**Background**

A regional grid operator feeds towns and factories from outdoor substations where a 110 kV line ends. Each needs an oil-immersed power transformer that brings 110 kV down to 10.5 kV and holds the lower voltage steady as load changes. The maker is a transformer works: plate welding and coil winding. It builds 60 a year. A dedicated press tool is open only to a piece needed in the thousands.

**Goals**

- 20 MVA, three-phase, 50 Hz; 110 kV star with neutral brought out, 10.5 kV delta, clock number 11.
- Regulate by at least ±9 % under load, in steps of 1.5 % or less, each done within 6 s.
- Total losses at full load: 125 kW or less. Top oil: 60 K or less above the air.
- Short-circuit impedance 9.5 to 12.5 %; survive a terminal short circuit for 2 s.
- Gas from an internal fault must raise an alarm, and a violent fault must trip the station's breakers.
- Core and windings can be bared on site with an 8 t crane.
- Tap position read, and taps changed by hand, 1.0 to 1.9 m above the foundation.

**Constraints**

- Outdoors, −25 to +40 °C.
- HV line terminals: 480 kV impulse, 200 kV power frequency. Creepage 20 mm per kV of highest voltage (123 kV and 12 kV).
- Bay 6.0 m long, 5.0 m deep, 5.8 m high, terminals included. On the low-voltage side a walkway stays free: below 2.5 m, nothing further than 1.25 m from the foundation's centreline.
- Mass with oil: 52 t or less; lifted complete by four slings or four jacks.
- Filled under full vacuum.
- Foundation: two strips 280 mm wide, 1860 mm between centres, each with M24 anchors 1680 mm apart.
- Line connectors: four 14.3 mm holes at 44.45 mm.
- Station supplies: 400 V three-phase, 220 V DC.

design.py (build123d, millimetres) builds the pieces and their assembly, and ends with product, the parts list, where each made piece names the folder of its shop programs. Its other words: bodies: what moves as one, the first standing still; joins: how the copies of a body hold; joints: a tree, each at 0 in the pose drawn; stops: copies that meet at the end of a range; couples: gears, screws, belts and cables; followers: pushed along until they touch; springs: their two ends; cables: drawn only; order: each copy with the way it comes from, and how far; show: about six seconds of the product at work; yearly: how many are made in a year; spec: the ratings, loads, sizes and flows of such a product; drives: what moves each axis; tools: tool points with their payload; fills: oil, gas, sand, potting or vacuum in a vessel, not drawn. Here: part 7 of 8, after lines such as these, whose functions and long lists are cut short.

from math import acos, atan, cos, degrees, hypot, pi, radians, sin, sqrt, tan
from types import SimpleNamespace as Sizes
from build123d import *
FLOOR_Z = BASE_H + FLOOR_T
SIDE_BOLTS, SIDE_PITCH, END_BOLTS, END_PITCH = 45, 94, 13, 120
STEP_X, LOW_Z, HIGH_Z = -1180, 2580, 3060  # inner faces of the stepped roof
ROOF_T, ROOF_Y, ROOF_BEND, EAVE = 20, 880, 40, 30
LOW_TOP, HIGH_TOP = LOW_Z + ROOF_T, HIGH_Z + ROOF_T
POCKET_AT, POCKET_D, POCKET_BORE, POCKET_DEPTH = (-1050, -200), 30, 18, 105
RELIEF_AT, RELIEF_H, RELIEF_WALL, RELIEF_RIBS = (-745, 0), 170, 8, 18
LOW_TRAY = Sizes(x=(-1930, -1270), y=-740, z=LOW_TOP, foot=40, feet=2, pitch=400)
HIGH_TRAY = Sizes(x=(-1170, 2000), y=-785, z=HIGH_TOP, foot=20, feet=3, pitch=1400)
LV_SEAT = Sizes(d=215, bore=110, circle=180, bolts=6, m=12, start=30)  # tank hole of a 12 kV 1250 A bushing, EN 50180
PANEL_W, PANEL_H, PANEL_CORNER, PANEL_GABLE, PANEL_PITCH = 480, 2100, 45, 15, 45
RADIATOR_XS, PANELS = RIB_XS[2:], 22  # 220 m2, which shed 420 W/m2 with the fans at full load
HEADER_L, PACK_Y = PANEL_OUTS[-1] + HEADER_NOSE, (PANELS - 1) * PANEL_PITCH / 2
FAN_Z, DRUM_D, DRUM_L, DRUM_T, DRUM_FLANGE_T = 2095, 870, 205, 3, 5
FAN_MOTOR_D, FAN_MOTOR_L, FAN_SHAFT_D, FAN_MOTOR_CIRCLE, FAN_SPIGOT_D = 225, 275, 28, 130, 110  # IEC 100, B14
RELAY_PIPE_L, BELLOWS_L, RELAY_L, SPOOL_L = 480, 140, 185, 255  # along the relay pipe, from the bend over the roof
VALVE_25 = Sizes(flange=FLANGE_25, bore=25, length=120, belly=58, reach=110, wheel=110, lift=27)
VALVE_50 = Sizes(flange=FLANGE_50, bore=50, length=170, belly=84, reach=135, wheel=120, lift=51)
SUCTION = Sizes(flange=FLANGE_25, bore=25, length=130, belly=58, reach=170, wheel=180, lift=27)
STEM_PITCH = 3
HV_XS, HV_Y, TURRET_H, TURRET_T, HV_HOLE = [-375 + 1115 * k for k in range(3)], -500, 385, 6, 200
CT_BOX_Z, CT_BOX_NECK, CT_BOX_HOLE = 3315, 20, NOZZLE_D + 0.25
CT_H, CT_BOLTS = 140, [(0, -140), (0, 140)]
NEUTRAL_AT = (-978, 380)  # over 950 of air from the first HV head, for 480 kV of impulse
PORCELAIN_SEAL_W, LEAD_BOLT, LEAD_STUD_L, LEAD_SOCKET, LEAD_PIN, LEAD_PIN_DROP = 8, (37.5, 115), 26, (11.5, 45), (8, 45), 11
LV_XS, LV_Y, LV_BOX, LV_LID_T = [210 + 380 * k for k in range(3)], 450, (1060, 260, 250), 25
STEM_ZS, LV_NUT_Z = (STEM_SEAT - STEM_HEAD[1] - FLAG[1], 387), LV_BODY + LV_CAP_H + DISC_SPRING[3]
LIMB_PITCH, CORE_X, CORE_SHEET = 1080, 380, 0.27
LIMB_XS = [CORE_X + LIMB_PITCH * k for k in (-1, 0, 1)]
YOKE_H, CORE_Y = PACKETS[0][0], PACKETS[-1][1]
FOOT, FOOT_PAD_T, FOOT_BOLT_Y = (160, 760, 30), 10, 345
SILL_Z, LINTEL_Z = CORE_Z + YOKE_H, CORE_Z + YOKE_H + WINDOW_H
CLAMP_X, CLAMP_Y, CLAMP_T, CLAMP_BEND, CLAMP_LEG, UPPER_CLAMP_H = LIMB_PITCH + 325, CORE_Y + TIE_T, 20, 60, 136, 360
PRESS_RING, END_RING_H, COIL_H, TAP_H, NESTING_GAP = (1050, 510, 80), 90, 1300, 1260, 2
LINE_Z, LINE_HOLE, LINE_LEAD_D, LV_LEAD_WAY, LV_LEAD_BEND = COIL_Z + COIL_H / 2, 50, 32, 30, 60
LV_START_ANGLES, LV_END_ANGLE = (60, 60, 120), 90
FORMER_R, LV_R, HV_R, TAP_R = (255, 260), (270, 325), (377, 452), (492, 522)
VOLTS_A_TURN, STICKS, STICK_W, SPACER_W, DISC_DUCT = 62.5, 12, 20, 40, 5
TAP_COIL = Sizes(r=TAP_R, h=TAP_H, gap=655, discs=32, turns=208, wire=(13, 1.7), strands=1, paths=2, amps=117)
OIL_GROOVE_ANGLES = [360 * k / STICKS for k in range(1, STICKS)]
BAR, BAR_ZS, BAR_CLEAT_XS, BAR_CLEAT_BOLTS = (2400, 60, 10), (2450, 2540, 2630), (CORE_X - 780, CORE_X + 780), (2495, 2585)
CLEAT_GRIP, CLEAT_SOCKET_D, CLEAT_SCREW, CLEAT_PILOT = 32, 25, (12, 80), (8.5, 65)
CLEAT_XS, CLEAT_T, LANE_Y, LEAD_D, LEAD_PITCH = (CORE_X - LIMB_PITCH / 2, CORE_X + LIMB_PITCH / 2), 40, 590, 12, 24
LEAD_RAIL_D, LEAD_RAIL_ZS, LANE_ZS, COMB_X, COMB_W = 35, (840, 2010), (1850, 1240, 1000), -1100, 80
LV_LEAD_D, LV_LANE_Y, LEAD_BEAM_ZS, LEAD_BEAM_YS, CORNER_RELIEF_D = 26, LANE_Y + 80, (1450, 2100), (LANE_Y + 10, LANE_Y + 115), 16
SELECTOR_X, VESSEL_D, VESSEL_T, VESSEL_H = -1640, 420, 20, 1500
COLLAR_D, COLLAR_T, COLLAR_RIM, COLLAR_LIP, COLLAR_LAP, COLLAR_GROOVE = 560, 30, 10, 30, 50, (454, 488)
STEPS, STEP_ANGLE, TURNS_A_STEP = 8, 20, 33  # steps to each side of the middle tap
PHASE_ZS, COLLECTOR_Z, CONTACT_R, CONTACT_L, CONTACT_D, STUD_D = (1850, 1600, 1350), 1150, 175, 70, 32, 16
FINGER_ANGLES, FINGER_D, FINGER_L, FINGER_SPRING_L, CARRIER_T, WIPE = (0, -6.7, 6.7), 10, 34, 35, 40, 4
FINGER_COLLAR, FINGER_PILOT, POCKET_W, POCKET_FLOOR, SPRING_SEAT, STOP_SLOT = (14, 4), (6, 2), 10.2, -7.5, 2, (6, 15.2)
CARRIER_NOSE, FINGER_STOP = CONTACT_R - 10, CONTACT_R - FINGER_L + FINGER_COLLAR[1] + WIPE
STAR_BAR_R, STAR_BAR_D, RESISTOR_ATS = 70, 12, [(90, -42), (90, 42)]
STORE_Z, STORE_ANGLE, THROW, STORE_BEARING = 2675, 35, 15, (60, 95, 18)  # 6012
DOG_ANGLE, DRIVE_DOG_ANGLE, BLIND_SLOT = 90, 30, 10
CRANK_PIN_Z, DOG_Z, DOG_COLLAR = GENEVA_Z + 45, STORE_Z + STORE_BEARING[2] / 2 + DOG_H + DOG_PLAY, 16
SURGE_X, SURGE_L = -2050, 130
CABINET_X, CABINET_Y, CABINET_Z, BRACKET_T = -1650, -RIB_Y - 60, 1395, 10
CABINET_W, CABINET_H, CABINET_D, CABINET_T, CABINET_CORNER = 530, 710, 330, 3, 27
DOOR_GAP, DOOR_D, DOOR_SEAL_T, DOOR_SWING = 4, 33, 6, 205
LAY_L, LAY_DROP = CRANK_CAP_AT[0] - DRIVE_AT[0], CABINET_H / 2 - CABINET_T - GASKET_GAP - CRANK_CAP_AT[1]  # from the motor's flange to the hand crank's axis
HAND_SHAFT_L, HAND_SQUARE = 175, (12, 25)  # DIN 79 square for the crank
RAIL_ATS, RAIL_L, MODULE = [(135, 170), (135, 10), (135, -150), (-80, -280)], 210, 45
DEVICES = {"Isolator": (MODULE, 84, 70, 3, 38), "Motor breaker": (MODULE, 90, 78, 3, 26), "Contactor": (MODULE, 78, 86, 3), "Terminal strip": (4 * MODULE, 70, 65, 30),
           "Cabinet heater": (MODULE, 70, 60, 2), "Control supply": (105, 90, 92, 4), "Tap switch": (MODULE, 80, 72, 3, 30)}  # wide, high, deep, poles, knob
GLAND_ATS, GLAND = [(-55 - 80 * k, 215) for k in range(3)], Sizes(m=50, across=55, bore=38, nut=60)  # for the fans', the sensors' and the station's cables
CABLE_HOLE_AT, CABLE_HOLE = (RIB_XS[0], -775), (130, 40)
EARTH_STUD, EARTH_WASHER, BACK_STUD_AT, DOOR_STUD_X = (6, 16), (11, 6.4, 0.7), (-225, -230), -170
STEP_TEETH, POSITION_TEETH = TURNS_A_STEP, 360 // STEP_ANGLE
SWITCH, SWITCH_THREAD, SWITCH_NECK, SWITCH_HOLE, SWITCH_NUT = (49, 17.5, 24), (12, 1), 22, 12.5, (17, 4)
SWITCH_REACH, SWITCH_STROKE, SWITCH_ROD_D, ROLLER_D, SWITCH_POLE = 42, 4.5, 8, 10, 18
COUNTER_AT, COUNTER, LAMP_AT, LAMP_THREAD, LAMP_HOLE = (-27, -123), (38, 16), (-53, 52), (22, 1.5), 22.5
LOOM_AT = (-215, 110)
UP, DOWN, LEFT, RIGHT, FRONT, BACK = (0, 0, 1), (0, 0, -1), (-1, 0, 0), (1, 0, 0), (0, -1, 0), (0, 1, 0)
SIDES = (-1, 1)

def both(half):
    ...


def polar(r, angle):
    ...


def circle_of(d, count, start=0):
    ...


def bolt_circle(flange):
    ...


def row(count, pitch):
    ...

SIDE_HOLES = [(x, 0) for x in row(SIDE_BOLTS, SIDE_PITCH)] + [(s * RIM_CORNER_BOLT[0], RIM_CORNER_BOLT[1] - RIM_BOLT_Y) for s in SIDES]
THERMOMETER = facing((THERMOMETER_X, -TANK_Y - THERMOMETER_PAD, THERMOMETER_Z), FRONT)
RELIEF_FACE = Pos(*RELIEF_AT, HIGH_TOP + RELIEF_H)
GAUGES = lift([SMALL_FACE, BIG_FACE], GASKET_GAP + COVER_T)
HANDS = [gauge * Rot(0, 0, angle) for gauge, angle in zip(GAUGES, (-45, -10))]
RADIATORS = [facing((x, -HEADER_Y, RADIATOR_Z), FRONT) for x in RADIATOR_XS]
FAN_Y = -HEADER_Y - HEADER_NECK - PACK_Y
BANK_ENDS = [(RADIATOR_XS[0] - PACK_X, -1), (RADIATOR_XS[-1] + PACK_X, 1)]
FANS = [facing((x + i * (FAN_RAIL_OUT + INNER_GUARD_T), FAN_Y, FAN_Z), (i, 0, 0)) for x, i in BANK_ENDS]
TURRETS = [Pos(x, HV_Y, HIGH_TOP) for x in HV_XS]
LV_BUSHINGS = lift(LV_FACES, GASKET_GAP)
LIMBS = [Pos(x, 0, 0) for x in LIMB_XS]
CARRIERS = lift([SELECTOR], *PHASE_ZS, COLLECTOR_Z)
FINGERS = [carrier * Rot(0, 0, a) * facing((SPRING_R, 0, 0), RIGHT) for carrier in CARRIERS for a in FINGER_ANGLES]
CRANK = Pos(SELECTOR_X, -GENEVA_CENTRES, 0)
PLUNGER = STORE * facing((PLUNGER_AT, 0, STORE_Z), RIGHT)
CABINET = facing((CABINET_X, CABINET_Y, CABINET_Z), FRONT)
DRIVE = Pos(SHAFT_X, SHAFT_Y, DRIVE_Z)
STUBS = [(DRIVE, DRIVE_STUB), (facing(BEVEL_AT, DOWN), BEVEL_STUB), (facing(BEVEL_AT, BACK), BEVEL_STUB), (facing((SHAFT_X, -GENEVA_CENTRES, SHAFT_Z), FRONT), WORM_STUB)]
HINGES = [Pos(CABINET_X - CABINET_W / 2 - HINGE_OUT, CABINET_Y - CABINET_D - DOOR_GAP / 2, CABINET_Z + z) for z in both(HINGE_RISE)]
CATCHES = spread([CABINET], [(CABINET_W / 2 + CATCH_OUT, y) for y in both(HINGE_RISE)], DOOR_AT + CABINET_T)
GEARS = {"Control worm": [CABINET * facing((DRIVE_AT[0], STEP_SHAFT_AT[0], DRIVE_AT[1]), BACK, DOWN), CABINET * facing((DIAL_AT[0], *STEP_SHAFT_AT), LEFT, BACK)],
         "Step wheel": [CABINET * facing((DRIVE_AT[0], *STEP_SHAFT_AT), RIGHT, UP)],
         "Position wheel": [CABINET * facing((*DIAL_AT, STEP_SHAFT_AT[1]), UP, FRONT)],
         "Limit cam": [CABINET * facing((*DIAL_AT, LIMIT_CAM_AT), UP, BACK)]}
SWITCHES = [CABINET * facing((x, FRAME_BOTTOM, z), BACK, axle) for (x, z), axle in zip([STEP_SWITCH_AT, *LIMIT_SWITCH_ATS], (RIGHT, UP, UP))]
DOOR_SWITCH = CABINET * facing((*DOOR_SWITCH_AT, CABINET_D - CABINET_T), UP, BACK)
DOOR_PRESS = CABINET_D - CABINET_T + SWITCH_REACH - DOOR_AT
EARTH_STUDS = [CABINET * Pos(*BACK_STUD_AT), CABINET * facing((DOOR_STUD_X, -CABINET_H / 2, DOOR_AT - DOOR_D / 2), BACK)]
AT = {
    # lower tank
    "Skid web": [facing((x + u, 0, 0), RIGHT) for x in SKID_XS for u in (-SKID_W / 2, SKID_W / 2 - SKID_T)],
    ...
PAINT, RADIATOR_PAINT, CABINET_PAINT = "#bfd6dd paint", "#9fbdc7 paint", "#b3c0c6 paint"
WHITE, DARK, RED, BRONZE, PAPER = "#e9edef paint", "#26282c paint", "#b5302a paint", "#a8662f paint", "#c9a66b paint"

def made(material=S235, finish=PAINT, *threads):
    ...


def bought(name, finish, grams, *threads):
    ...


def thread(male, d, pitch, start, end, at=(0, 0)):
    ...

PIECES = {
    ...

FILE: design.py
    "Door switch tab": made(finish=CABINET_PAINT),
    "Dial": made("aluminium 5052-H32", "aluminium"),
    "Pilot lamp": bought("LED pilot lamp 22 mm, 230 V 1 W", "#a3201c plastic", 20, thread(True, *LAMP_THREAD, 0, -20)),
    "Lamp nut": bought("panel nut M22 x 1.5", "black plastic", 2, thread(False, *LAMP_THREAD, 0, 5)),
    "Indicator hand": made("aluminium 5052-H32", DARK),
    "Step counter": bought("snap-in impulse counter 230 V 1 W", "black plastic", 40),
    "Indicator bolt": {"bought": "ISO4017 M6x16"},
    "DIN rail": bought("DIN rail 35 x 7.5, 210 long", "zinc steel", 75),
    "Motor breaker": bought("motor circuit breaker 400 V 1.6 to 2.5 A", "light grey plastic", 280),
    "Isolator": bought("lockable switch disconnector 400 V 25 A", "#c0281e plastic", 200),
    "Contactor": bought("contactor 400 V 9 A, coil 230 V", "dark grey plastic", 320),
    "Terminal strip": bought("double-deck terminal strip 30 x 2 x 4 mm2 with earth terminals", "grey plastic", 570),
    "Cabinet heater": bought("touch-safe PTC cabinet heater 230 V 30 W with thermostat and thermal fuse", "black plastic", 200),
    "Control supply": bought("fused control transformer 400 V to 230 V, 100 VA", "dark grey plastic", 2000),
    "Tap switch": bought("raise and lower control switch 230 V 6 A with stop button", "grey plastic", 180),
    "Cable gland": bought("cable gland M50 x 1.5 with multi-hole insert", "grey plastic", 75, thread(True, GLAND.m, 1.5, 0, -12)),
    "Gland nut": bought("gland lock nut M50 x 1.5", "grey plastic", 11, thread(False, GLAND.m, 1.5, 0, 8)),
    "Earth stud": {"bought": "STUD M6x16"},
    "Toothed washer": bought("toothed lock washer DIN 6797 A 6.4", "zinc steel", 0.3),
    "Earth nut": {"bought": "ISO4032 M6"},
}


# ---------------------------------------------------------------- copies, joins and steps by name

def copies(name, *numbers):
    return [f"{name}-{k}" for k in numbers or range(1, len(AT[name]) + 1)]


def named(*items):
    """Each item is a piece (all its copies), one copy, or a list of these."""
    return [copy for item in items for copy in (named(*item) if isinstance(item, list) else copies(item) if item in AT else [item])]


def share(name, k, count):
    """The k-th set of so many copies."""
    return copies(name)[k * count:(k + 1) * count]


def place_of(copy):
    name, _, number = copy.rpartition("-")
    return AT[name][int(number) - 1]


def point(place, *local):
    return [round(v, 3) for v in (place * Pos(*local or (0, 0, 0))).position]


def way(place, local=UP):
    return [round(v, 6) for v in (place * Pos(local)).position - place.position]


def each(these, those, kind="weld"):
    """Joins the first copies, in even shares, to the second."""
    these, those = named(these), named(those)
    return [[copy, those[k * len(those) // len(these)], kind] for k, copy in enumerate(these)]


def every(these, those, kind="weld"):
    return [[a, b, kind] for a in named(these) for b in named(those)]


def first(*items):
    return [{"put": named(*items)}]


def put(item, side, travel, **words):
    return [{"put": named(item), "from": list(side), "travel": travel, **words}]


def wound(*items):
    return [{"put": named(*items), "in_place": "wound"}]


def fit(item, travel, local=UP):
    """Each copy comes along an axis of its own; those with one direction share a step."""
    steps = {}
    for copy in named(item):
        steps.setdefault(tuple(way(place_of(copy), local)), []).append(copy)
    return [step for side, those in steps.items() for step in put(those, side, travel)]


def screw(item):
    """Bolts go in by their own length."""
    return fit(item, int(PIECES[named(item)[0].rpartition("-")[0]]["bought"].rpartition("x")[2]) + 2)


def screw_singly(item):
    """For bolts that stand round a neck, under something wider."""
    return [step for copy in named(item) for step in screw(copy)]


def sheets(k, half):
    """The outer (0) or inner (1) sheets of a radiator's panels."""
    return share("Radiator sheet", 2 * k + half, PANELS)


def group(name, *steps):
    return [{"group": name, "steps": [step for some in steps for step in some]}]


def move(item, *path, **words):
    return [{"put": named(item), "path": [list(leg) for leg in path], **words}]


BANK = len(RADIATORS)
LINE_FLANGES, LINE_SEATS = copies("Square flange")[2 * BANK:], copies("Square seat")
BASE_CHANNELS = ["Left base channel", "Middle base channel", "Right base channel"]
TROUGH_WALLS, SKIRTS = ["Trough side", "Trough end", "Trough drain end"], ["Skirt side", "Skirt end"]
SIDE_WALLS, END_WALLS, END_RIBS = ["Front wall", "Rear wall"], ["Left wall", "Right wall"], ["Short end rib", "End rib"]
ALL_TURRETS = ["Turret", "Middle turret", "End turret"]
CYLINDERS = ["Winding former", "Barrier cylinder", "Tap cylinder"]
ON_WALLS = ["Short stiffener", "Stiffener", "Duct stiffener", "Belt channel", "Trunnion pad"]
ON_FRONT, ON_REAR = ([copy for copy in named(ON_WALLS) if s * place_of(copy).position.Y > 0] for s in SIDES)
BESIDE_BELTS = ["Stiffener-1", *copies("Duct stiffener", 1, 4, 5), *copies("Stiffener", 2, 3, 6, 7)]
BUSHING = {part: named(f"HV {part}", f"Neutral {part}") for part in ("flange", "porcelain", "tail", "tube", "condenser", "head", "lid", "lid ring", "seal", "spring", "pressure plate")}

# Steel is gas-shielded fillet welded; radiator sheets are seam welded in pairs. The glue is cement on porcelain, contact adhesive on seals,
# casein on pressboard and wood, and epoxy in the bands, the turrets and the tap changer.
JOINS = [
    *[j for k in range(2) for j in every(share("Skid flat", k, 2) + share("Jack pad", k, 2), share("Skid web", k, 2))],
    *every([*BASE_CHANNELS, "Skid web", "Locating pin", *TROUGH_WALLS], "Tank floor"),
    *every([*TROUGH_WALLS, *SKIRTS, "Gusset", "Corner gusset", "Skid web"], "Deck"), *every("Skid web", ["Trough side", "Skirt side", "Rim side"]),
    *every(TROUGH_WALLS[1:], "Trough side"), *each("Gusset", "Trough side"), *every("Skirt end", "Skirt side"),
    *each("Rim side", "Skirt side"), *each("Rim end", "Skirt end"), *every("Rim end", "Rim side"),
    *each("Side gasket stop", "Rim side"), *each("End gasket stop", "Rim end"), *every("Rim gasket", "Rim side", "glue"),
    *each("Earth boss", copies("Skid web", 1, 4)), *every(["Trough drain end", "Drain flange"], "Drain pipe"),
    # bell
    *every("Bell flange end", "Bell flange side"), *each(SIDE_WALLS, "Bell flange side"), *each(END_WALLS, "Bell flange end"),
    *every(END_WALLS, SIDE_WALLS), *every(ON_REAR, "Rear wall"),
    *every([*ON_FRONT, "Thermometer pad", "Welding socket-1", "Pipe lug"], "Front wall"),
    *every("Trunnion pad", "Roof"), *each("Trunnion pad", "Belt channel"), *each(BESIDE_BELTS, "Belt channel"),
    *every("Step tie", "Roof"), *each("Step tie", copies("Stiffener", 1, 2)),
    *every([*SIDE_WALLS, *END_WALLS, "Shelf gusset", "Thermometer pocket", "Relief neck", "Tray foot", *ALL_TURRETS, *END_RIBS, "Neutral seat", "LV box",
            "Selector seat", "Bevel bracket", "Stay fork", LINE_SEATS[0]], "Roof"),
    *each(END_RIBS, END_WALLS), *each(END_RIBS, "Bell flange end"), *every("Roof rib", ["Roof", *SIDE_WALLS]), *every(ON_WALLS[:3], "Roof"),
    *[[copy, f"Bell flange side-{1 + (copy in ON_REAR)}", "weld"] for copy in named(ON_WALLS[:3])],
    *each("Shelf gusset", SIDE_WALLS), *each("Trunnion", "Trunnion pad"), *each("Rating plate", "Shelf gusset-1", "glue"),
    *every(["Manhole neck", "Ladder stile"], "Left wall"), *each("Manhole flange", "Manhole neck"), *every("Ladder rung", "Ladder stile"),
    *each("Relief flange", "Relief neck"), *every(["LV lid", "Hand hole frame"], "LV box"),
    *each(copies("Tray foot")[:LOW_TRAY.feet], "Low cable tray"), *each(copies("Tray foot")[LOW_TRAY.feet:], "High cable tray"),
    *each("Butterfly valve", "Duct stiffener"), *each("Cabinet bracket", "Short stiffener-1"),
    *each("Turret flange", ALL_TURRETS), *each("Terminal box", ALL_TURRETS), *each("Gas link", ALL_TURRETS[:2]), *each(["Gas pipe", "Gas link"], ALL_TURRETS),
    *every(["Middle turret", "LV box"], "LV gas pipe"),
    # radiators and fans
    *[j for k in range(BANK) for j in each(sheets(k, 0), sheets(k, 1))],
    *[j for k in range(BANK) for j in every(sheets(k, 0) + sheets(k, 1), share("Header", k, 2))],
    *each("Radiator sheet", "Panel brace"),  # each panel's seam is tacked to both braces
    *[j for k, r in enumerate((0, len(RADIATOR_XS) - 1)) for j in every(share("Fan rail", k, 2), share("Header", r, 2))],
    *each("Header cap", "Header"), *each(copies("Square flange")[:2 * BANK], "Header"),
    *each(copies("Lifting eye")[:BANK], copies("Header cap")[1::2]),
    *each("Fan flange", "Fan drum"), *each("Fan spider", "Fan drum"), *each("Drum band", "Fan drum"),
    # conservator and pipes
    *each("Post plate", "Post"), *each("Saddle plate", "Saddle"),
    *every(["Saddle", "Conservator head", "Big flange", "Nozzle-1", "Breather pipe", "Welding socket-2", "Riser pipe", "Inner pipe", *copies("Lifting eye")[BANK:]], "Conservator shell"),
    *every(["Small shell", "Inner pipe"], "Conservator head"), *every(["Small flange", "Nozzle-2", "Vent pipe"], "Small shell"),
    *each("Pipe flange", ["Vent pipe", "Gas pipe", "Surge stub", "Feed pipe"]), *each("Tapped pipe flange", ["Suction pipe", "Gas branch"]),
    *each(LINE_FLANGES, ["Relay pipe", "Spool pipe"]), *each(LINE_SEATS[1], "Riser pipe"), *each("Gas branch", "Relay pipe"),
    *every(["Feed pipe", "Inner pipe"], "Pipe union", "crimp"),  # its two nuts close cutting rings on the pipes, and can be undone
    # bushings
    *each(BUSHING["porcelain"], BUSHING["flange"], "glue"), *each(BUSHING["condenser"], BUSHING["tube"], "glue"), *each("Turret filler", "HV flange", "glue"),
    *[j for k, on in enumerate(("tail", "porcelain", "porcelain")) for j in each(BUSHING["seal"][k::3], BUSHING[on], "glue")], *each("Tail seal", BUSHING["tail"], "glue"),
    # core and windings
    *each("Tie pin", ["Lower clamp", "Upper clamp"]), *each("Yoke insulation", "Yoke", "glue"), *each("Foot pad", "Core foot", "glue"),
    *each("Tie plate", ["Outer limb-1", "Middle limb", "Outer limb-2"], "glue"),  # the cured bands bind them to the limbs
    *each("Limb band", ["Outer limb-1", "Middle limb", "Outer limb-2"], "glue"), *each("Yoke band", "Yoke", "glue"),
    *[j for k in range(2) for j in every(share("Lead rail", k, 2), share("Lead cleat", k, 2) + share("Lead comb", k, 1), "glue")],
    *[j for k in range(2) for j in each("Phase barrier", share("Lead cleat", k, 2), "glue")], *every("Lead beam", share("Lead cleat", 1, 2), "glue"),
    *each(["LV winding", "HV winding", "Tap winding"], CYLINDERS, "linked"), *each("End ring", "Press ring", "glue"), *each("Yoke stay", "Yoke-2", "glue"),
    *[j for cylinder in CYLINDERS for j in each("End ring", cylinder, "glue")],  # the pressure screws clamp them dry between the rings
    *every("Delta bar", "Bar cleat", "glue"),  # glued paper packing wedges them in the slots
    # tap changer
    *every(["Surge stub", "Suction pipe", "Dip bend"], "Selector head"), *each("Cradle arm", "Upper clamp"),
    *every(["Vessel collar", "Vessel bottom", "Collector ring", "Neutral stud", "Dip tube"], "Selector vessel", "glue"),
    *every(["Lower journal", "Upper journal", "Contact carrier"], "Rotor tube", "glue"), *every("Contact carrier", "Star bar", "glue"),
    *each("Transition resistor", copies("Contact carrier")[:3], "glue"),
    *each("Bearing inner", ["Lower journal", "Upper journal"], "press"),
    *each("Geneva wheel", "Upper journal", "press"), *every(["Geneva pin", "Crank pin"], "Geneva crank", "press"),
    *each("Eccentric bearing", "Eccentric", "press"), *each("Dog pin", "Drive dog", "press"), *each("Neutral stud", "Collector ring", "press"),
    *each("Coupling", ["Upright shaft", "Cross shaft"]), *each("Coupling pin", ["Drive motor shaft", "Bevel input", "Bevel output", "Worm input"], "press"),
    *each("Shaft seal", "Selector cover", "press"),
    # drive cabinet; the rails are spot welded
    *every(["Cabinet back", "Hinge pin half"], "Cabinet shell"), *every(["Door", "Hinge eye half"], "Door rim"), *each(["DIN rail", "Frame pad"], "Cabinet back"),
    *each("Door seal", "Cabinet shell", "glue"), *every(["Window frame", "Window pane", "Door plate"], "Door", "glue"), *each("Crank cap", "Door", "snap"),
    *each("Step bracket", "Control frame"), *each("Door switch tab", "Cabinet shell"), *each("Gear bush", ["Step bracket", "Control frame"], "press"),
    *each("Gear pin", list(GEARS), "press"), *each("Indicator hand", "Position shaft", "press"), *each("Dial", "Control frame", "glue"), *each("Step counter", "Dial", "snap"),
    *each("Earth stud", ["Cabinet back", "Door rim"], "press"),
    *every(["Isolator", "Motor breaker"], "DIN rail-1", "snap"), *each("Contactor", "DIN rail-2", "snap"), *each("Terminal strip", "DIN rail-3", "snap"),
    *every(["Cabinet heater", "Control supply", "Tap switch"], "DIN rail-4", "snap"),
]


# ---------------------------------------------------------------- what moves

def joint(name, kind, place, local=UP, **words):
    return {"name": name, "type": kind, "on": "tank", "moves": name, "at": point(place), "axis": way(place, local), **words}


WHEELS = {"drain valve": ("Drain wheel-1", "Drain valve-1", VALVE_50), "conservator valve": ("Conservator wheel-1", "Conservator valve-1", VALVE_25),
          "compartment valve": ("Conservator wheel-2", "Conservator valve-2", VALVE_25), "suction valve": ("Suction wheel-1", "Suction valve-1", SUCTION)}
FLAPS = {f"radiator valve {k}": [f"Butterfly disc-{k}", f"Butterfly valve-{k}"] for k in range(1, 2 * BANK + 1)} | {"relay valve": named("Wafer disc", "Wafer valve")}
TRIPS = {"step switch": "Step wheel-1", "lower limit": "Limit cam-1", "upper limit": "Limit cam-1", "door switch": "Door-1"}

BODIES = {
    "tank": ["Tank floor-1"],
    **{f"fan {k}": [f"{name}-{k}" for name in ("Fan motor shaft", "Impeller", "Hub washer", "Hub bolt")] for k in (1, 2)},
    "upright shaft": named("Drive motor shaft", "Control worm-1", "Gear pin-1", "Upright shaft", "Bevel input", share("Coupling", 0, 2), share("Coupling pin", 0, 2)),
    "lay shaft": named("Lay shaft"),
    "hand shaft": named("Hand shaft"),
    "cross shaft": named("Bevel output", "Cross shaft", "Worm input", share("Coupling", 1, 2), share("Coupling pin", 1, 2)),
    "tap change": named("Worm output", "Drive dog", "Dog pin"),
    "eccentric": named("Eccentric", "Eccentric bearing"),
    "plunger": named("Plunger", "Store spring", "Dashpot piston", "Piston screw"),
    "Geneva crank": named("Geneva crank", "Geneva pin", "Crank pin"),
    "selector": named("Rotor tube", "Lower journal", "Upper journal", "Bearing inner", "Contact carrier", "Contact spring", "Moving contact", "Transition resistor",
                      "Star bar", "Geneva wheel"),  # each moving contact also slides in its carrier by its wipe
    "step shaft": named("Step shaft", "Step wheel", "Control worm-2", copies("Gear pin", 2, 3)),
    "position hand": named("Position shaft", "Position wheel", "Limit cam", "Indicator hand", copies("Gear pin", 4, 5)),
    **{name: [f"Switch roller-{k}"] for k, name in enumerate(TRIPS, 1)},
    "door": named("Door", "Door rim", "Window frame", "Window pane", "Door plate", "Crank cap", "Hinge eye half", "Earth stud-2", "Toothed washer-2", "Earth nut-2"),
    **{f"catch {k}": [f"Catch lever-{k}"] for k in (1, 2)},
    "oil level 1": named("Small hand", "Small float"),
    "oil level 2": named("Level hand", "Level float"),
    "relief disc": named("Relief disc"),
    **{name: [wheel] for name, (wheel, _, _) in WHEELS.items()},
    **{name: [disc] for name, (disc, _) in FLAPS.items()},
}

JOINTS = [
    *[joint(f"fan {k}", "hinge", fan) for k, fan in enumerate(FANS, 1)],
    joint("tap change", "hinge", AT["Worm output"][0], range=list(both(360 * STEPS + 180 - (DOG_ANGLE + DRIVE_DOG_ANGLE) / 2))),
    joint("eccentric", "hinge", AT["Eccentric"][0]),
    joint("Geneva crank", "hinge", CRANK * Pos(0, 0, CRANK_PIN_Z)),
    joint("plunger", "slide", PLUNGER, range=[0, 2 * THROW]),
    joint("cross shaft", "hinge", STUBS[2][0]),
    joint("upright shaft", "hinge", DRIVE),
    joint("lay shaft", "hinge", AT["Lay shaft"][0] * Pos(0, 0, LAY_L / 2)),
    joint("hand shaft", "hinge", AT["Hand shaft"][0] * Pos(0, 0, HAND_SHAFT_L / 2)),
    joint("selector", "hinge", AT["Bearing inner"][1], range=list(both(STEP_ANGLE * STEPS))),
    joint("step shaft", "hinge", GEARS["Step wheel"][0]),
    joint("position hand", "hinge", GEARS["Position wheel"][0]),
    *[joint(name, "slide", at, range=[-SWITCH_STROKE, 0]) for name, at in zip(TRIPS, SWITCHES)],
    joint("door switch", "slide", DOOR_SWITCH, range=[DOOR_PRESS - SWITCH_STROKE, DOOR_PRESS]),
    *[joint(f"catch {k}", "hinge", at, range=[0, 90], holds_by=[f"Catch lever-{k}", f"Catch base-{k}"]) for k, at in enumerate(CATCHES, 1)],
    joint("door", "hinge", HINGES[0], DOWN, range=[0, DOOR_SWING], after={"catch 1": 90, "catch 2": 90}, holds_by="hand"),
    joint("oil level 1", "hinge", HANDS[0], range=[-15, 105], holds_by="load"),
    joint("oil level 2", "hinge", HANDS[1], range=[-50, 70], holds_by="load"),
    joint("relief disc", "slide", RELIEF_FACE, range=[0, 20], holds_by="load"),
    *[joint(name, "screw", place_of(wheel), pitch=STEM_PITCH, range=[0, 360 * v.lift / STEM_PITCH]) for name, (wheel, _, v) in WHEELS.items()],
    *[joint(name, "hinge", place_of(pair[0]), RIGHT, range=[0, 90], holds_by=pair) for name, pair in FLAPS.items()],
]

COUPLES = [
    {"follows": "cross shaft", "drive": "tap change", "ratio": TURNS_A_STEP, "between": ["Worm input-1", "Worm output-1"], "unit": True},
    {"follows": "upright shaft", "drive": "cross shaft", "ratio": 1, "between": ["Bevel input-1", "Bevel output-1"], "unit": True},
    {"follows": "lay shaft", "drive": "upright shaft", "ratio": -1, "between": ["Lay shaft-1", "Drive motor shaft-1"], "unit": True},
    {"follows": "hand shaft", "drive": "lay shaft", "ratio": 1, "between": ["Hand shaft-1", "Lay shaft-1"], "unit": True},
    {"follows": "step shaft", "drive": "upright shaft", "ratio": 1 / STEP_TEETH, "between": ["Step wheel-1", "Control worm-1"]},
    {"follows": "position hand", "drive": "step shaft", "ratio": -1 / POSITION_TEETH, "between": ["Position wheel-1", "Control worm-2"]},
]

FOLLOWERS = [
    {"joint": "eccentric", "between": ["Eccentric-1", "Drive dog-1"], "pushed": True},  # past its dead centre the spring throws it ahead of the dog
    {"joint": "plunger", "between": ["Plunger-1", "Eccentric bearing-1"], "toward": -1},
    {"joint": "Geneva crank", "between": ["Geneva crank-1", "Eccentric-1"], "pushed": True},
    {"joint": "selector", "between": ["Geneva wheel-1", "Geneva pin-1", "Geneva crank-1"], "pushed": True},
    *[{"joint": name, "between": [f"Switch roller-{k}", cam], "toward": 1} for k, (name, cam) in enumerate(TRIPS.items(), 1)],
]

# 750 W give 18 N m at 396 rpm, and 330 N m behind the worm (55% efficient); they give 9.9 N m at 720 rpm.
DRIVES = [
    {"joint": "tap change", "by": ["Drive motor-1", "Drive motor shaft-1"], "rated": 330, "peak": 660, "speed": 72, "brake": True},
    *[{"joint": f"fan {k}", "by": [f"Fan motor-{k}", f"Fan motor shaft-{k}"], "rated": 9.9, "peak": 18, "speed": 4320, "brake": False} for k in (1, 2)],
]


# ---------------------------------------------------------------- leads and cables

def cable(d, finish, *corners, body="tank"):
    """Straight runs between the corners, joined by bends of up to five diameters."""
    points, through = [Vector(c) for c in corners], []
    for k, (a, b) in enumerate(zip(points, points[1:])):
        ahead, ends = (b - a).normalized(), (k > 0, k < len(points) - 2)
        setback = min(5 * d, (b - a).length / (sum(ends) + 0.1))
        through += [[body, [round(v, 1) for v in p], [round(v, 3) for v in ahead]] for p in (a + ahead * setback * ends[0], b - ahead * setback * ends[1])]
    return {"d": d, "finish": finish, "through": through}


def round_selector(r, angle, z):
    x, y = polar(r, angle)
    return (SELECTOR_X + x, y, z)


def tap_discs(step):
    """The heights of a tap in the two halves; the first lies nearest the middle."""
    inner, outer = (TAP_COIL.gap + DISC_DUCT + LEAD_D) / 2, (TAP_H - LEAD_D) / 2
    return [LINE_Z + z for z in both(inner + (outer - inner) * (step + STEPS) / (2 * STEPS))]


def tap_leads(phase, step):
    """A link joins the like discs of the tap winding's halves; a lead runs from one of them to its lane in the cleats, and round the vessel to its contact."""
    x, side, angle, level = LIMB_XS[phase], 1 if step >= 0 else -1, abs(step) * STEP_ANGLE, PHASE_ZS[phase]
    lane, z = (middle + row(STEPS + 1, LEAD_PITCH)[abs(step)] for middle in (LANE_ZS[phase], level))
    stride = STEP_ANGLE if angle >= 60 else -STEP_ANGLE
    arc = [round_selector(340, side * a, z) for a in range(60, angle + stride, stride)]
    aside, riser = LEAD_PITCH * (4 + abs(step)), side * (LANE_Y - 40)
    disc, (lower, upper) = side * sqrt(TAP_R[1] ** 2 - aside**2), tap_discs(step)
    near = upper if lane > LINE_Z else lower
    return [cable(LEAD_D, PAPER, (x + aside, disc, lower), (x + aside, riser, lower), (x + aside, riser, upper), (x + aside, disc, upper)),
            cable(LEAD_D, PAPER, (x - aside, disc, near), (x - aside, riser, near), (x - aside, riser, lane), (x - aside, side * LANE_Y, lane), (STEP_X, side * LANE_Y, lane), *arc,
                  round_selector(285, side * angle, level), round_selector(CONTACT_R + CONTACT_L, side * angle, level))]


def lv_lead(k, angle, end, bar):
    """From the LV winding's lower (-1) or upper (1) end, through the end ring, to a delta bar, to which it is brazed."""
    face = LINE_Z + end * COIL_H / 2
    inner, outer, groove = polar(sum(LV_R) / 2, angle), polar(LV_LANE_Y / sin(radians(angle)), angle), face + end * (END_RING_H - LV_LEAD_WAY / 2)
    corners = [(*inner, face), (*inner, groove), (*polar(sum(LV_R) / 2 + 2 * LV_LEAD_BEND, angle), groove), (*outer, groove), (*outer, BAR_ZS[bar]),
               (outer[0], LV_Y + BAR[2] / 2, BAR_ZS[bar])]
    return cable(LV_LEAD_D, PAPER, *(point(LIMBS[k], *corner) for corner in corners))


def star_link(k, end, tap_z):
    """From an end of the HV winding, along an oil groove, to the first disc of that half of the tap winding."""
    groove, outside = LINE_Z + end * (COIL_H + LEAD_D) / 2, TAP_R[1] + 40
    corners = [(sum(HV_R) / 2, groove), (outside, groove), (outside, tap_z), (TAP_R[1], tap_z)]
    return cable(LEAD_D, PAPER, *(point(LIMBS[k], *polar(r, OIL_GROOVE_ANGLES[-1]), z) for r, z in corners))


def phase_leads(k):
    """The line lead, which is tied to the upper rail; both ends of HV and LV winding; and the riser, whose lug is bolted to its stem's flag."""
    x, line, bar, pad = LIMB_XS[k], -LANE_Y - (LEAD_RAIL_D + LINE_LEAD_D) / 2, LV_Y + BAR[2] / 2, point(LV_BUSHINGS[k], 0, 0, STEM_ZS[0])
    return [
        cable(LINE_LEAD_D, PAPER, (x, -HV_R[1], LINE_Z), (x, line, LINE_Z), (x, line, 2400), (HV_XS[k], HV_Y, 2580), point(AT["Lead bolt"][k], 0, 0, -LEAD_BOLT[1])),
        *[star_link(k, end, z) for end, z in zip(SIDES, tap_discs(-STEPS))],
        lv_lead(k, LV_END_ANGLE, 1, k), lv_lead(k, LV_START_ANGLES[k], -1, k - 1),  # a to y, b to z, c to x: clock number 11
        cable(32, PAPER, (LV_XS[k], bar, BAR_ZS[k]), (LV_XS[k], 610, BAR_ZS[k]), (LV_XS[k], 610, 2880), (LV_XS[k], LV_Y, 3030), pad),
    ]


def braids(k):
    """Main contact to the star bar; each transition contact through its resistor. At the collector all three are main contacts."""
    at, top = lambda *p: point(CARRIERS[k], *p), CARRIER_T / 2
    tips = [polar(FINGER_STOP - WIPE - FINGER_COLLAR[1] / 2, a) for a in FINGER_ANGLES]
    runs = [(at(*tip, FINGER_COLLAR[0] / 2), at(*tip, top + 30), at(STAR_BAR_R + STAR_BAR_D / 2, 0, top + 30)) for tip in (tips[:1] if k < 3 else tips)]
    for tip, (x, y) in zip(tips[1:], RESISTOR_ATS if k < 3 else []):
        runs += [(at(*tip, FINGER_COLLAR[0] / 2), at(*tip, top + 30), at(x + 17, y, top + 6)), (at(x - 7, y * 0.63, top + 115), at(STAR_BAR_R + 2, y / 8, top + 115))]
    return [cable(5, "copper", *run, body="selector") for run in runs]


def terminal(name, k, upper, pole=0):
    """A screw of a device on the rails."""
    height, depth = DEVICES[name][1:3]
    return point(AT[name][k], pole, height / 2 if upper else -height / 2, depth * 0.4)


def jumper(a, b):
    """Leaves one terminal downward and enters the next from above."""
    return cable(4, BLACK, a, (a[0], a[1], a[2] - 22), (b[0], b[1], b[2] + 22), b)


def bridge(a, b, z):
    """Two cores between two terminals, along a level above or below them."""
    return cable(5, BLACK, a, (a[0], a[1], z), (b[0], b[1], z), b)


def control_wire(device, start, pole):
    """Two cores, from the back of a device along the loom under the control gear to the terminal strip."""
    near, end = point(device, 0, 0, start - 20), terminal("Terminal strip", 0, False, pole)
    _, y, z = point(CABINET, 0, *LOOM_AT)
    return cable(4, GREY, point(device, 0, 0, start), near, (*near[:2], z), (near[0], y, z), (end[0], y, z), (*end[:2], z), end)


def crank_wire():
    """From the hand crank's cut-out down the cabinet's right side to the terminal strip."""
    start, end, x = point(AT["Hand shaft"][0], 15, 30, HAND_SHAFT_L - 60), terminal("Terminal strip", 0, True, 85), CABINET_X + CABINET_W / 2 - 12
    return cable(4, GREY, start, (x, *start[1:]), (x, end[1], start[2]), (x, end[1], end[2] + 30), (*end[:2], end[2] + 30), end)


def door_braid():
    """Bonds the door to the cabinet, with slack past the hinges."""
    back, door = (point(stud, 0, 0, EARTH_STUD[1] - 4) for stud in EARTH_STUDS)
    slack = point(CABINET, BACK_STUD_AT[0], BACK_STUD_AT[1] - 20, CABINET_D - 60)
    return {"d": 5, "finish": EARTH_WIRE, "through": [["tank", back, list(FRONT)], ["tank", slack, list(FRONT)], ["door", door, list(DOWN)]]}


def to_cabinet(gland, pole):
    """From the low tray down the hollow stiffener and through a gland to the terminal strip."""
    poles = GLAND_POLES[gland]
    k = poles.index(pole)
    entry, end = point(CABINET * Pos(GLAND_ATS[gland]), *circle_of(GLAND.bore - 12, len(poles))[k], 0), terminal("Terminal strip", 0, False, pole)
    x, y, z, (layer, column) = CABLE_HOLE_AT[0] + 12 * (2 * gland + k - 4), CABLE_HOLE_AT[1], entry[2], divmod(k, 1 + gland)
    inside, down = CABINET_Y - 45 - 12 * layer, CABINET_X + 32 - 13 * (gland + column)
    return [(-1420, LOW_TRAY.y, 2665), (-1460, LOW_TRAY.y, 2725), (x, y - 10, 2725), (x, y, z), (entry[0], y, z), (entry[0], inside, z), (down, inside, z),
            (down, inside, end[2] - 10), (CABINET_X + 80, inside, end[2] - 100), (end[0], end[1], end[2] - 100), end]


def over_step(k):
    """One of three loops from the high tray down to the low one."""
    y = HIGH_TRAY.y + 14 * (k - 1)
    return [(-1130, y, 3122), (-1235 - 22 * k, y, 3122), (-1230 - 22 * k, LOW_TRAY.y, 2860), (-1225 - 70 * k, LOW_TRAY.y, 2760 - 10 * k), (-1290 - 45 * k, LOW_TRAY.y, 2660)]


def from_high_roof(x, y, k, gland, pole):
    """Drops into the high tray near x, and runs on to the cabinet."""
    return [(x, y, 3200), (x - 70, HIGH_TRAY.y, 3200), (x - 160, HIGH_TRAY.y, 3122), *over_step(k), *to_cabinet(gland, pole)]


def fan_cable(k):
    (edge, i), under = BANK_ENDS[k], FAN_Z - DRUM_D / 2 - 22
    x = edge - i * 95
    return cable(12, GREY, point(FANS[k], 0, -FAN_MOTOR_D / 2 - 25, 300), point(FANS[k], 30, -300, 275), point(FANS[k], 30, under - FAN_Z, 275), point(FANS[k], 30, under - FAN_Z, 15),
                 (edge + i * 30, FAN_Y + PACK_Y + 30, under), (x, FAN_Y + PACK_Y + 160, under), (x, -ROOF_Y - 40, under), *from_high_roof(x, -ROOF_Y - 40, k, 0, GLAND_POLES[0][k]))


BLACK, GREY, EARTH_WIRE = "black rubber", "#c9d3d6 plastic", "#8db52f plastic"
GLAND_POLES = [(10, 25), range(40, 88, 6)]  # where the fans' and the sensors' cables meet the terminal strip
LOW_ROOF_RUN = [(-1850, -480, 2612), (-1500, -480, 2612), (-1300, -600, 2720), (-1300, LOW_TRAY.y, 2720)]

# Supplies and loads
# - 110 kV, 105 A: HV terminal, lead bolt, draw lead, HV winding, tap winding, tap lead, fixed and moving contact, star bar, collector, neutral lead, neutral terminal.
# - 10.5 kV, 1100 A: LV winding, delta bars, riser, stem, LV terminal.
# - 400 V three-phase, 10 A, from the station through the third gland to the terminal strip and the isolator. Each of three breakers feeds one 750 W motor:
#   the tap drive with its brake through the raise and lower contactors, each fan through its own contactor and fan cable.
# - 230 V, 0.3 A, from the control supply behind the isolator: the cabinet heater, the fan contactors' coils through the thermometer's first contact, and the drive
#   contactors' coils through the tap switch, whose stop button drops them. Each limit switch lies in the starting line of its own direction only. The step
#   switch's holding line passes it by, so the last step runs to its end, and no further one can begin. The step switch also feeds lamp and counter;
#   the door switch bars remote commands, and the hand crank's cut-out bars all.
# - 220 V DC, 1 A, from the station's protection to the terminal strip: gas relay, surge relay, relief valve, level gauge and thermometer, each by its own cable.
#   The current transformers' 5 A secondaries end on the same strip.
CABLES = [
    *[lead for k in range(3) for lead in phase_leads(k)],
    *[lead for phase in range(3) for step in range(-STEPS, STEPS + 1) for lead in tap_leads(phase, step)],
    *[braid for k in range(4) for braid in braids(k)],
    cable(20, PAPER, round_selector(CONTACT_R + CONTACT_L, 0, COLLECTOR_Z), (-1300, 0, COLLECTOR_Z), (-1200, NEUTRAL_AT[1], COLLECTOR_Z), (-1200, NEUTRAL_AT[1], 2480),
          (*NEUTRAL_AT, 2680), point(AT["Lead bolt"][3], 0, 0, -LEAD_BOLT[1])),
    # one strap earths the core to its frame, and one the frame to the tank
    cable(8, "copper", point(AT["Foot bolt"][0], 0, 0, 6), point(AT["Foot bolt"][0], -450, 0, 6), (LIMB_XS[0] - 450, -FOOT_BOLT_Y, FLOOR_Z)),
    cable(8, "copper", *((CORE_X + 200, y, z) for y, z in ((-60, LINTEL_Z + YOKE_H), (-60, 2870), (-CLAMP_Y - 10, 2870), (-CLAMP_Y - 10, LINTEL_Z + UPPER_CLAMP_H)))),
    *map(fan_cable, range(2)),
    # conduits under the fan motors and over the roof's step
    *[cable(40, WHITE, point(fan, 20, -FAN_MOTOR_D / 2 - 25, 280), point(fan, 30, -380, 275)) for fan in FANS],
    *[cable(26, BLACK, *over_step(k)) for k in range(3)],
    # current transformers, relief valve, gas relay, surge relay, level gauge
    *[cable(7, PAPER, point(turret, 60, -125, CT_H), point(turret, 60, -125, CT_BOX_Z - 10 - HIGH_TOP), point(box, 0, -10, -50), point(box, 0, -10, -12))
      for turret, box in zip(TURRETS, AT["Terminal box"])],
    *[cable(9, GREY, (x - 100, -780, CT_BOX_Z), (x - 170, -780, CT_BOX_Z), *from_high_roof(x - 170, -780, 2, 1, pole)) for x, pole in zip(HV_XS, GLAND_POLES[1])],
    cable(9, GREY, point(RELIEF_FACE, 0, -98, 70), point(RELIEF_FACE, 0, -220, 70), (RELIEF_AT[0], -330, 3200), *from_high_roof(RELIEF_AT[0], -700, 2, 1, GLAND_POLES[1][3])),
    cable(9, GREY, point(AT["Gas relay"][0], -50, 115, RELAY_L / 2), (-1770, -440, 3430), (-1850, -460, 3330), (-2280, -460, 3340), (-2280, -660, 2900),
          (-2280, -660, 2612), *LOW_ROOF_RUN, *to_cabinet(1, GLAND_POLES[1][4])),
    cable(9, GREY, point(AT["Surge relay"][0], 40, 60, SURGE_L / 2), (-2118, -150, 2730), (-2040, -330, 2612), *LOW_ROOF_RUN, *to_cabinet(1, GLAND_POLES[1][5])),
    cable(12, BLACK, point(GAUGES[1], 70, 0, 15), (-2850, 1925, 4130), (-2850, 1750, 4130), (-2795, 1600, 4165), (-2795, -1020, 4165), (-2765, -1020, 4125), (-2765, -660, 4125),
          (-2500, -660, 3800), (-2500, -660, 2640), (-2200, -520, 2612), *LOW_ROOF_RUN, *to_cabinet(1, GLAND_POLES[1][6])),
    # thermometer: capillary and contacts
    cable(4, PAINT, point(THERMOMETER, 30, -165, 45), point(THERMOMETER, 30, -190, 45), (-1215, -756, 2078), (-1215, -756, 2390), (-1290, -756, 2400), (-1290, -ROOF_Y - 20, 2560), (-1290, -ROOF_Y - 20, 2740),
          (-1215, -600, 2800), (-1215, POCKET_AT[1], 2800), (-1215, POCKET_AT[1], 3160), (*POCKET_AT, 3160), (*POCKET_AT, HIGH_TOP - POCKET_DEPTH)),
    cable(7, PAINT, point(THERMOMETER, -30, -165, 45), point(THERMOMETER, -30, -205, 45), (-1455, CABLE_HOLE_AT[1], 2050), (-1455, CABLE_HOLE_AT[1], 1610), *to_cabinet(1, GLAND_POLES[1][7])[4:]),
    # in the cabinet
    *[jumper(terminal("Motor breaker", max(k - 1, 0), False), terminal("Contactor", k, True)) for k in range(4)],
    *[jumper(terminal("Contactor", k, False), terminal("Terminal strip", 0, True, pole)) for k, pole in enumerate((-55, -45, 15, 40))],
    *[bridge(terminal("Isolator", 0, True), terminal("Motor breaker", k, True), CABINET_Z + 247) for k in range(3)],
    cable(5, BLACK, terminal("Isolator", 0, True, -15), *[point(CABINET, *p, 15) for p in ((52, 235), (20, 235), (20, -205), (RAIL_ATS[3][0], -205))], terminal("Control supply", 0, True)),
    bridge(terminal("Terminal strip", 0, False, -60), terminal("Tap switch", 0, True), CABINET_Z - 212),
    *[bridge(terminal("Control supply", 0, False, pole), terminal(name, 0, False), CABINET_Z - 345) for name, pole in (("Cabinet heater", -11), ("Tap switch", 11))],
    cable(4, BLACK, terminal("Isolator", 0, False), *[point(CABINET, *p) for p in ((67, 95, 38), (32, 95, 38), (32, -85, 30), (65, -85, 28))], terminal("Terminal strip", 0, True, -70)),
    cable(7, BLACK, terminal("Terminal strip", 0, False, -50), *[point(CABINET, *p) for p in ((85, -220, 28), (85, -220, 170), (-205, -220, 170), (-205, 120, 170), (-175, 120, 170))]),
    *[control_wire(switch, -SWITCH[2], pole) for switch, pole in zip(AT["Switch body"], (-85, -80, -75, -25))],
    control_wire(AT["Step counter"][0], -40, -40), control_wire(AT["Pilot lamp"][0], -45, -35),
    crank_wire(),
    # protective earth
    cable(5, EARTH_WIRE, terminal("Terminal strip", 0, False, -15), *[point(CABINET, x, BACK_STUD_AT[1], 28) for x in (RAIL_ATS[2][0] - 15, BACK_STUD_AT[0])],
          point(EARTH_STUDS[0], 0, 0, EARTH_STUD[1] - 4)),
    door_braid(),
]


# ---------------------------------------------------------------- order of assembly

def skid_steps(k):
    webs = share("Skid web", k, 2)
    return group(f"skid {k + 1}", first(webs[0]), put(share("Skid flat", k, 2) + share("Jack pad", k, 2), RIGHT, 50), put(webs[1], RIGHT, 50))


def radiator_steps(k):
    """A welded radiator is hung on its two valves."""
    name, out, two = f"radiator {k + 1}", way(RADIATORS[k]), lambda piece: share(piece, k, 2)
    rails = [rail for rail in copies("Fan rail") if abs(place_of(rail).position.X - RADIATOR_XS[k]) < 1]
    return (group(name, first(two("Header")[0]), put(sheets(k, 0), UP, 60), put(sheets(k, 1), UP, PANEL_H + 10), put(two("Header")[1], UP, 60),
                  fit(rails, PANEL_W / 2, RIGHT), put(two("Panel brace"), BACK, HEADER_L + 20), put(two("Header cap"), out, 20), put(f"Lifting eye-{k + 1}", out, 20),
                  fit(two("Square flange"), 30, DOWN), fit(two("Header plug"), 14))
            + put("@" + name, out, 60)
            + [step for side in SIDES for step in move([bolt for bolt in share("Butterfly bolt", k, 8) if side * (place_of(bolt).position.X - RADIATOR_XS[k]) > 0],
                                                       (0, -100, 0), (60 * side, 0, 0), (0, 0, 4500))])


def fan_steps(k):
    name, one, four = f"fan unit {k + 1}", lambda piece: share(piece, k, 1), lambda piece: share(piece, k, 4)
    return (group(name, first(one("Fan drum")), fit(one("Fan flange"), 20, DOWN), fit(one("Fan spider"), 130), fit(one("Drum band"), 40), fit(one("Fan guard"), 40),
                  fit(one("Fan motor") + one("Fan motor shaft"), 240), screw(four("Fan motor bolt")), fit(one("Impeller"), 110, DOWN),
                  fit(one("Hub washer"), 40, DOWN), screw(one("Hub bolt")), screw(four("Guard bolt")))
            + fit(one("Inner guard"), 20) + put("@" + name, way(FANS[k]), 50) + screw(four("Fan bolt")))


def coil_steps(k):
    """Each winding of a phase is wound on its cylinder; the three are nested, then lowered over their limb."""
    name, one, two, lift_by = f"winding block {k + 1}", lambda piece: share(piece, k, 1), lambda piece: share(piece, k, 2), COIL_H + 20
    coils = {f"{kind} coil {k + 1}": first(one(cylinder)) + wound(one(f"{kind} winding")) for kind, cylinder in zip(("LV", "HV", "Tap"), CYLINDERS)}
    return ([step for coil, steps in coils.items() for step in group(coil, steps)]
            + group(name, first(two("Press ring")[0]), put(two("End ring")[0], UP, 50), *[put("@" + coil, UP, lift_by) for coil in coils],
                    put(two("End ring")[1], UP, 50), put(two("Press ring")[1], UP, 50))
            + put("@" + name, UP, 2200))


def bushing_steps(k, bolts):
    name, part, one, length = f"bushing {k + 1}", lambda piece: BUSHING[piece][k], lambda piece: share(piece, k, 1), 2350
    (lower_seal, foot_seal, upper_seal), (lid_ring, terminal_ring) = BUSHING["seal"][3 * k:3 * k + 3], share("Tube ring", k, 2)
    return (group(f"lid {k + 1}", first(part("lid")), put(part("lid ring"), DOWN, 20), put(lid_ring, UP, 20))
            + group(f"shield {k + 1}", first(one("Corona shield")), put(one("Shield ring"), UP, 20), put(one("Tail seal"), UP, 20))
            + group(name, first(part("tube")), put(part("condenser"), UP, length), put(part("tail"), DOWN, 360), put(f"@shield {k + 1}", DOWN, 60),
                    put(lower_seal, UP, length), put(part("flange"), UP, length), put(foot_seal, UP, length), put(part("porcelain"), UP, length), put(upper_seal, UP, 400),
                    put(part("head"), UP, 400), put(part("spring"), UP, 400), put(part("pressure plate"), UP, 300), put(f"@lid {k + 1}", UP, 130),
                    put(share("Jack screw", k, 2), UP, 130), fit(one("Sight glass") + one("Test tap") + one("Bushing plug"), 30), fit(one("Turret filler"), 760, DOWN))
            + put("@" + name, UP, 800) + (screw if k < 3 else screw_singly)(bolts)
            + put(one("Lead bolt"), UP, 110) + fit(one("Lead pin"), 55)
            + group(f"terminal {k + 1}", first(one("HV terminal")), put(terminal_ring, DOWN, 30)) + put(f"@terminal {k + 1}", UP, 80) + screw(one("Lock screw")))


def lv_steps(k):
    name, one = f"LV bushing {k + 1}", lambda piece: share(piece, k, 1)
    return (group(name, first(one("LV stem")), put(one("LV porcelain"), UP, 500), put(one("LV seal"), UP, 110), put(one("LV cap"), UP, 110),
                  put(one("LV disc spring"), UP, 60), put(one("LV lock nut"), UP, 60), put(one("LV terminal"), UP, 50))
            + put(one("LV gasket"), UP, 20) + put("@" + name, UP, 260) + fit(share("LV flange", k, 2), 90, BACK)
            + [step for bolt, at in zip(share("LV bolt", k, LV_SEAT.bolts), bolt_circle(LV_SEAT)) for step in move(bolt, (0, 0, 52), (*(v / 4 for v in at), 0), (0, 0, 1500))])


def finger_steps(k):
    """A moving contact goes down into its pocket and forward to its stop; its spring then goes in behind it."""
    out, contact = Vector(way(FINGERS[k])), f"Moving contact-{k + 1}"
    return (move(contact, tuple(out * (FINGER_STOP - CONTACT_R - 0.5)), (0, 0, CARRIER_T), tuple(out * 100))
            + move(share("Contact spring", k, 1), tuple(out * SPRING_SEAT), (0, 0, CARRIER_T), tuple(out * 100), aside={contact: list(out * WIPE)}))


def cover_steps(k, name, gauge, bolts):
    return (group(f"{name} end", first(f"{name} cover"), fit([f"{gauge} gauge", f"{gauge} hand"], 90), fit(f"{gauge} float", 40, DOWN))
            + fit(f"{name} gasket", 20) + put(f"@{name} end", way(GAUGES[k]), 110) + screw(bolts))


def valve_steps(name, seal, bolts):
    wheel, body, _ = WHEELS[name]
    return fit(seal, 20) + put([body, wheel], way(place_of(body)), 20) + screw_singly(bolts)


LOWER_TANK_STEPS = [
    first("Tank floor"), put("Trough side", UP, 50), put(TROUGH_WALLS[1:], UP, 310),
    skid_steps(0), put("@skid 1", LEFT, 1400), skid_steps(1), put("@skid 2", RIGHT, 1300), put(BASE_CHANNELS, DOWN, 150), put("Locating pin", UP, 40),
    put("Deck", UP, 100), put("Skirt side", UP, 80), put("Skirt end", UP, 80),
    fit("Gusset", 380, RIGHT), fit("Corner gusset", 460, RIGHT), put("Rim side", UP, 50), put("Rim end", UP, 50), put(["Side gasket stop", "End gasket stop"], UP, 30),
    fit("Earth boss", 30), put("Drain pipe", RIGHT, 420), put("Drain flange", RIGHT, 30), screw("Earth bolt"), valve_steps("drain valve", "Drain gasket", "Drain bolt"),
]

ACTIVE_PART_STEPS = [
    *[group(f"clamp {k + 1}", first(clamp), fit(share("Tie pin", k, 3), 50), put(f"Cradle arm-{k - 1}", LEFT, 30) if k > 1 else [])
      for k, clamp in enumerate(named("Lower clamp", "Upper clamp"))],
    group("vessel", first("Selector vessel"), put("Vessel collar", UP, 70), fit("Fixed contact", 80, DOWN), put("Collector ring", DOWN, 160), fit("Neutral stud", 40),
          put("Dip tube", UP, VESSEL_H + COLLAR_LIP), put("Vessel bottom", DOWN, 40), put("Collar gasket", UP, 20)),
    group("active part", first("Yoke-1"), put(["Outer limb", "Middle limb"], UP, 520), put(copies("Tie plate")[::2], FRONT, 40), put(copies("Tie plate")[1::2], BACK, 40),
          wound("Limb band", share("Yoke band", 0, 2)), put("Yoke insulation-1", FRONT, 40), put("Yoke insulation-2", BACK, 40), put("@clamp 1", FRONT, 40), put("@clamp 2", BACK, 40),
          put(share("Yoke rod", 0, 2), FRONT, 620), fit(share("Yoke nut", 0, 2), 50), put("Foot pad", DOWN, 40), put("Core foot", DOWN, 40), screw("Foot bolt"),
          *map(coil_steps, range(3)), put("Pressure shoe", UP, 40), put("Yoke-2", UP, 520), wound(share("Yoke band", 1, 2)),
          put("Yoke insulation-3", FRONT, 40), put("Yoke insulation-4", BACK, 40),
          put("@clamp 3", FRONT, 280), put("@clamp 4", BACK, 280), put(share("Yoke rod", 1, 2), FRONT, 620), fit(share("Yoke nut", 1, 2), 50),
          put("Yoke bridge", UP, 450), screw("Bridge screw"), screw("Pressure screw"),
          fit(share("Lead cleat", 0, 2), 220, RIGHT), put("Phase barrier", BACK, 1200), fit(share("Lead cleat", 1, 2), 220, RIGHT), put("Lead rail", LEFT, 2700), put("Lead comb", LEFT, 80),
          put("Lead beam", BACK, 50), fit("Bar cleat", 130, RIGHT), screw("Cleat bolt"), fit("Cleat screw", CLEAT_SCREW[1] + 2),
          put("Delta bar", RIGHT, 2600), put("Yoke stay", UP, 30), put("@vessel", LEFT, 450)),
    put("@active part", UP, 450),
]

BELL_STEPS = [
    group("turrets", first("Turret-1"), put("Gas pipe", LEFT, 60), put("Pipe flange-2", LEFT, 30), put("Gas link-1", RIGHT, 60), put("Middle turret", RIGHT, 60),
          put("Gas link-2", RIGHT, 60), put("End turret", RIGHT, 60), put("Turret flange", UP, 40), fit("Terminal box", 40), put("LV gas pipe", BACK, 40), put("LV box", BACK, 40)),
    group("bell", first("Bell flange side-1"), put("Bell flange end", UP, 40), put("Bell flange side-2", UP, 40), put(END_WALLS, UP, 40),
          put("Front wall", FRONT, 200), put("Rear wall", BACK, 200), put("Roof rib", UP, 400), put("Roof", UP, 520), put("Stay fork", DOWN, 30), fit(END_RIBS, 150, RIGHT),
          *[put([c for c in those if ("Belt" in c) == belts], side, 190) for belts in (False, True) for those, side in ((ON_FRONT, FRONT), (ON_REAR, BACK))],
          put("Step tie-1", FRONT, 150), put("Step tie-2", BACK, 150),
          fit(["Trunnion", "Thermometer pad", "Welding socket-1"], 100), put(["Cabinet bracket", "Pipe lug"], FRONT, 50), *[put(pair, FRONT, 60) for pair in list(FLAPS.values())[:-1]],
          put(["Shelf gusset", "Manhole neck", "Ladder stile"], LEFT, 570), put("Manhole flange", LEFT, 40), put("Ladder rung", BACK, 430),
          put(["Thermometer pocket", "Relief neck", "Tray foot", "Neutral seat", "Selector seat", "Bevel bracket", LINE_SEATS[0]], UP, 180),
          put("@turrets", UP, 60), put(["Relief flange", "LV lid", "Low cable tray"], UP, 40), put("High cable tray", FRONT, 100), put("Hand hole frame", BACK, 30)),
    put("Rim gasket", UP, 2400), put("@bell", UP, 2400),
    *[screw(bolts) for k in range(2) for bolts in (share("Rim bolt", k, len(SIDE_HOLES)), copies("Rim bolt")[2 * len(SIDE_HOLES):][k * END_BOLTS:(k + 1) * END_BOLTS])],
]
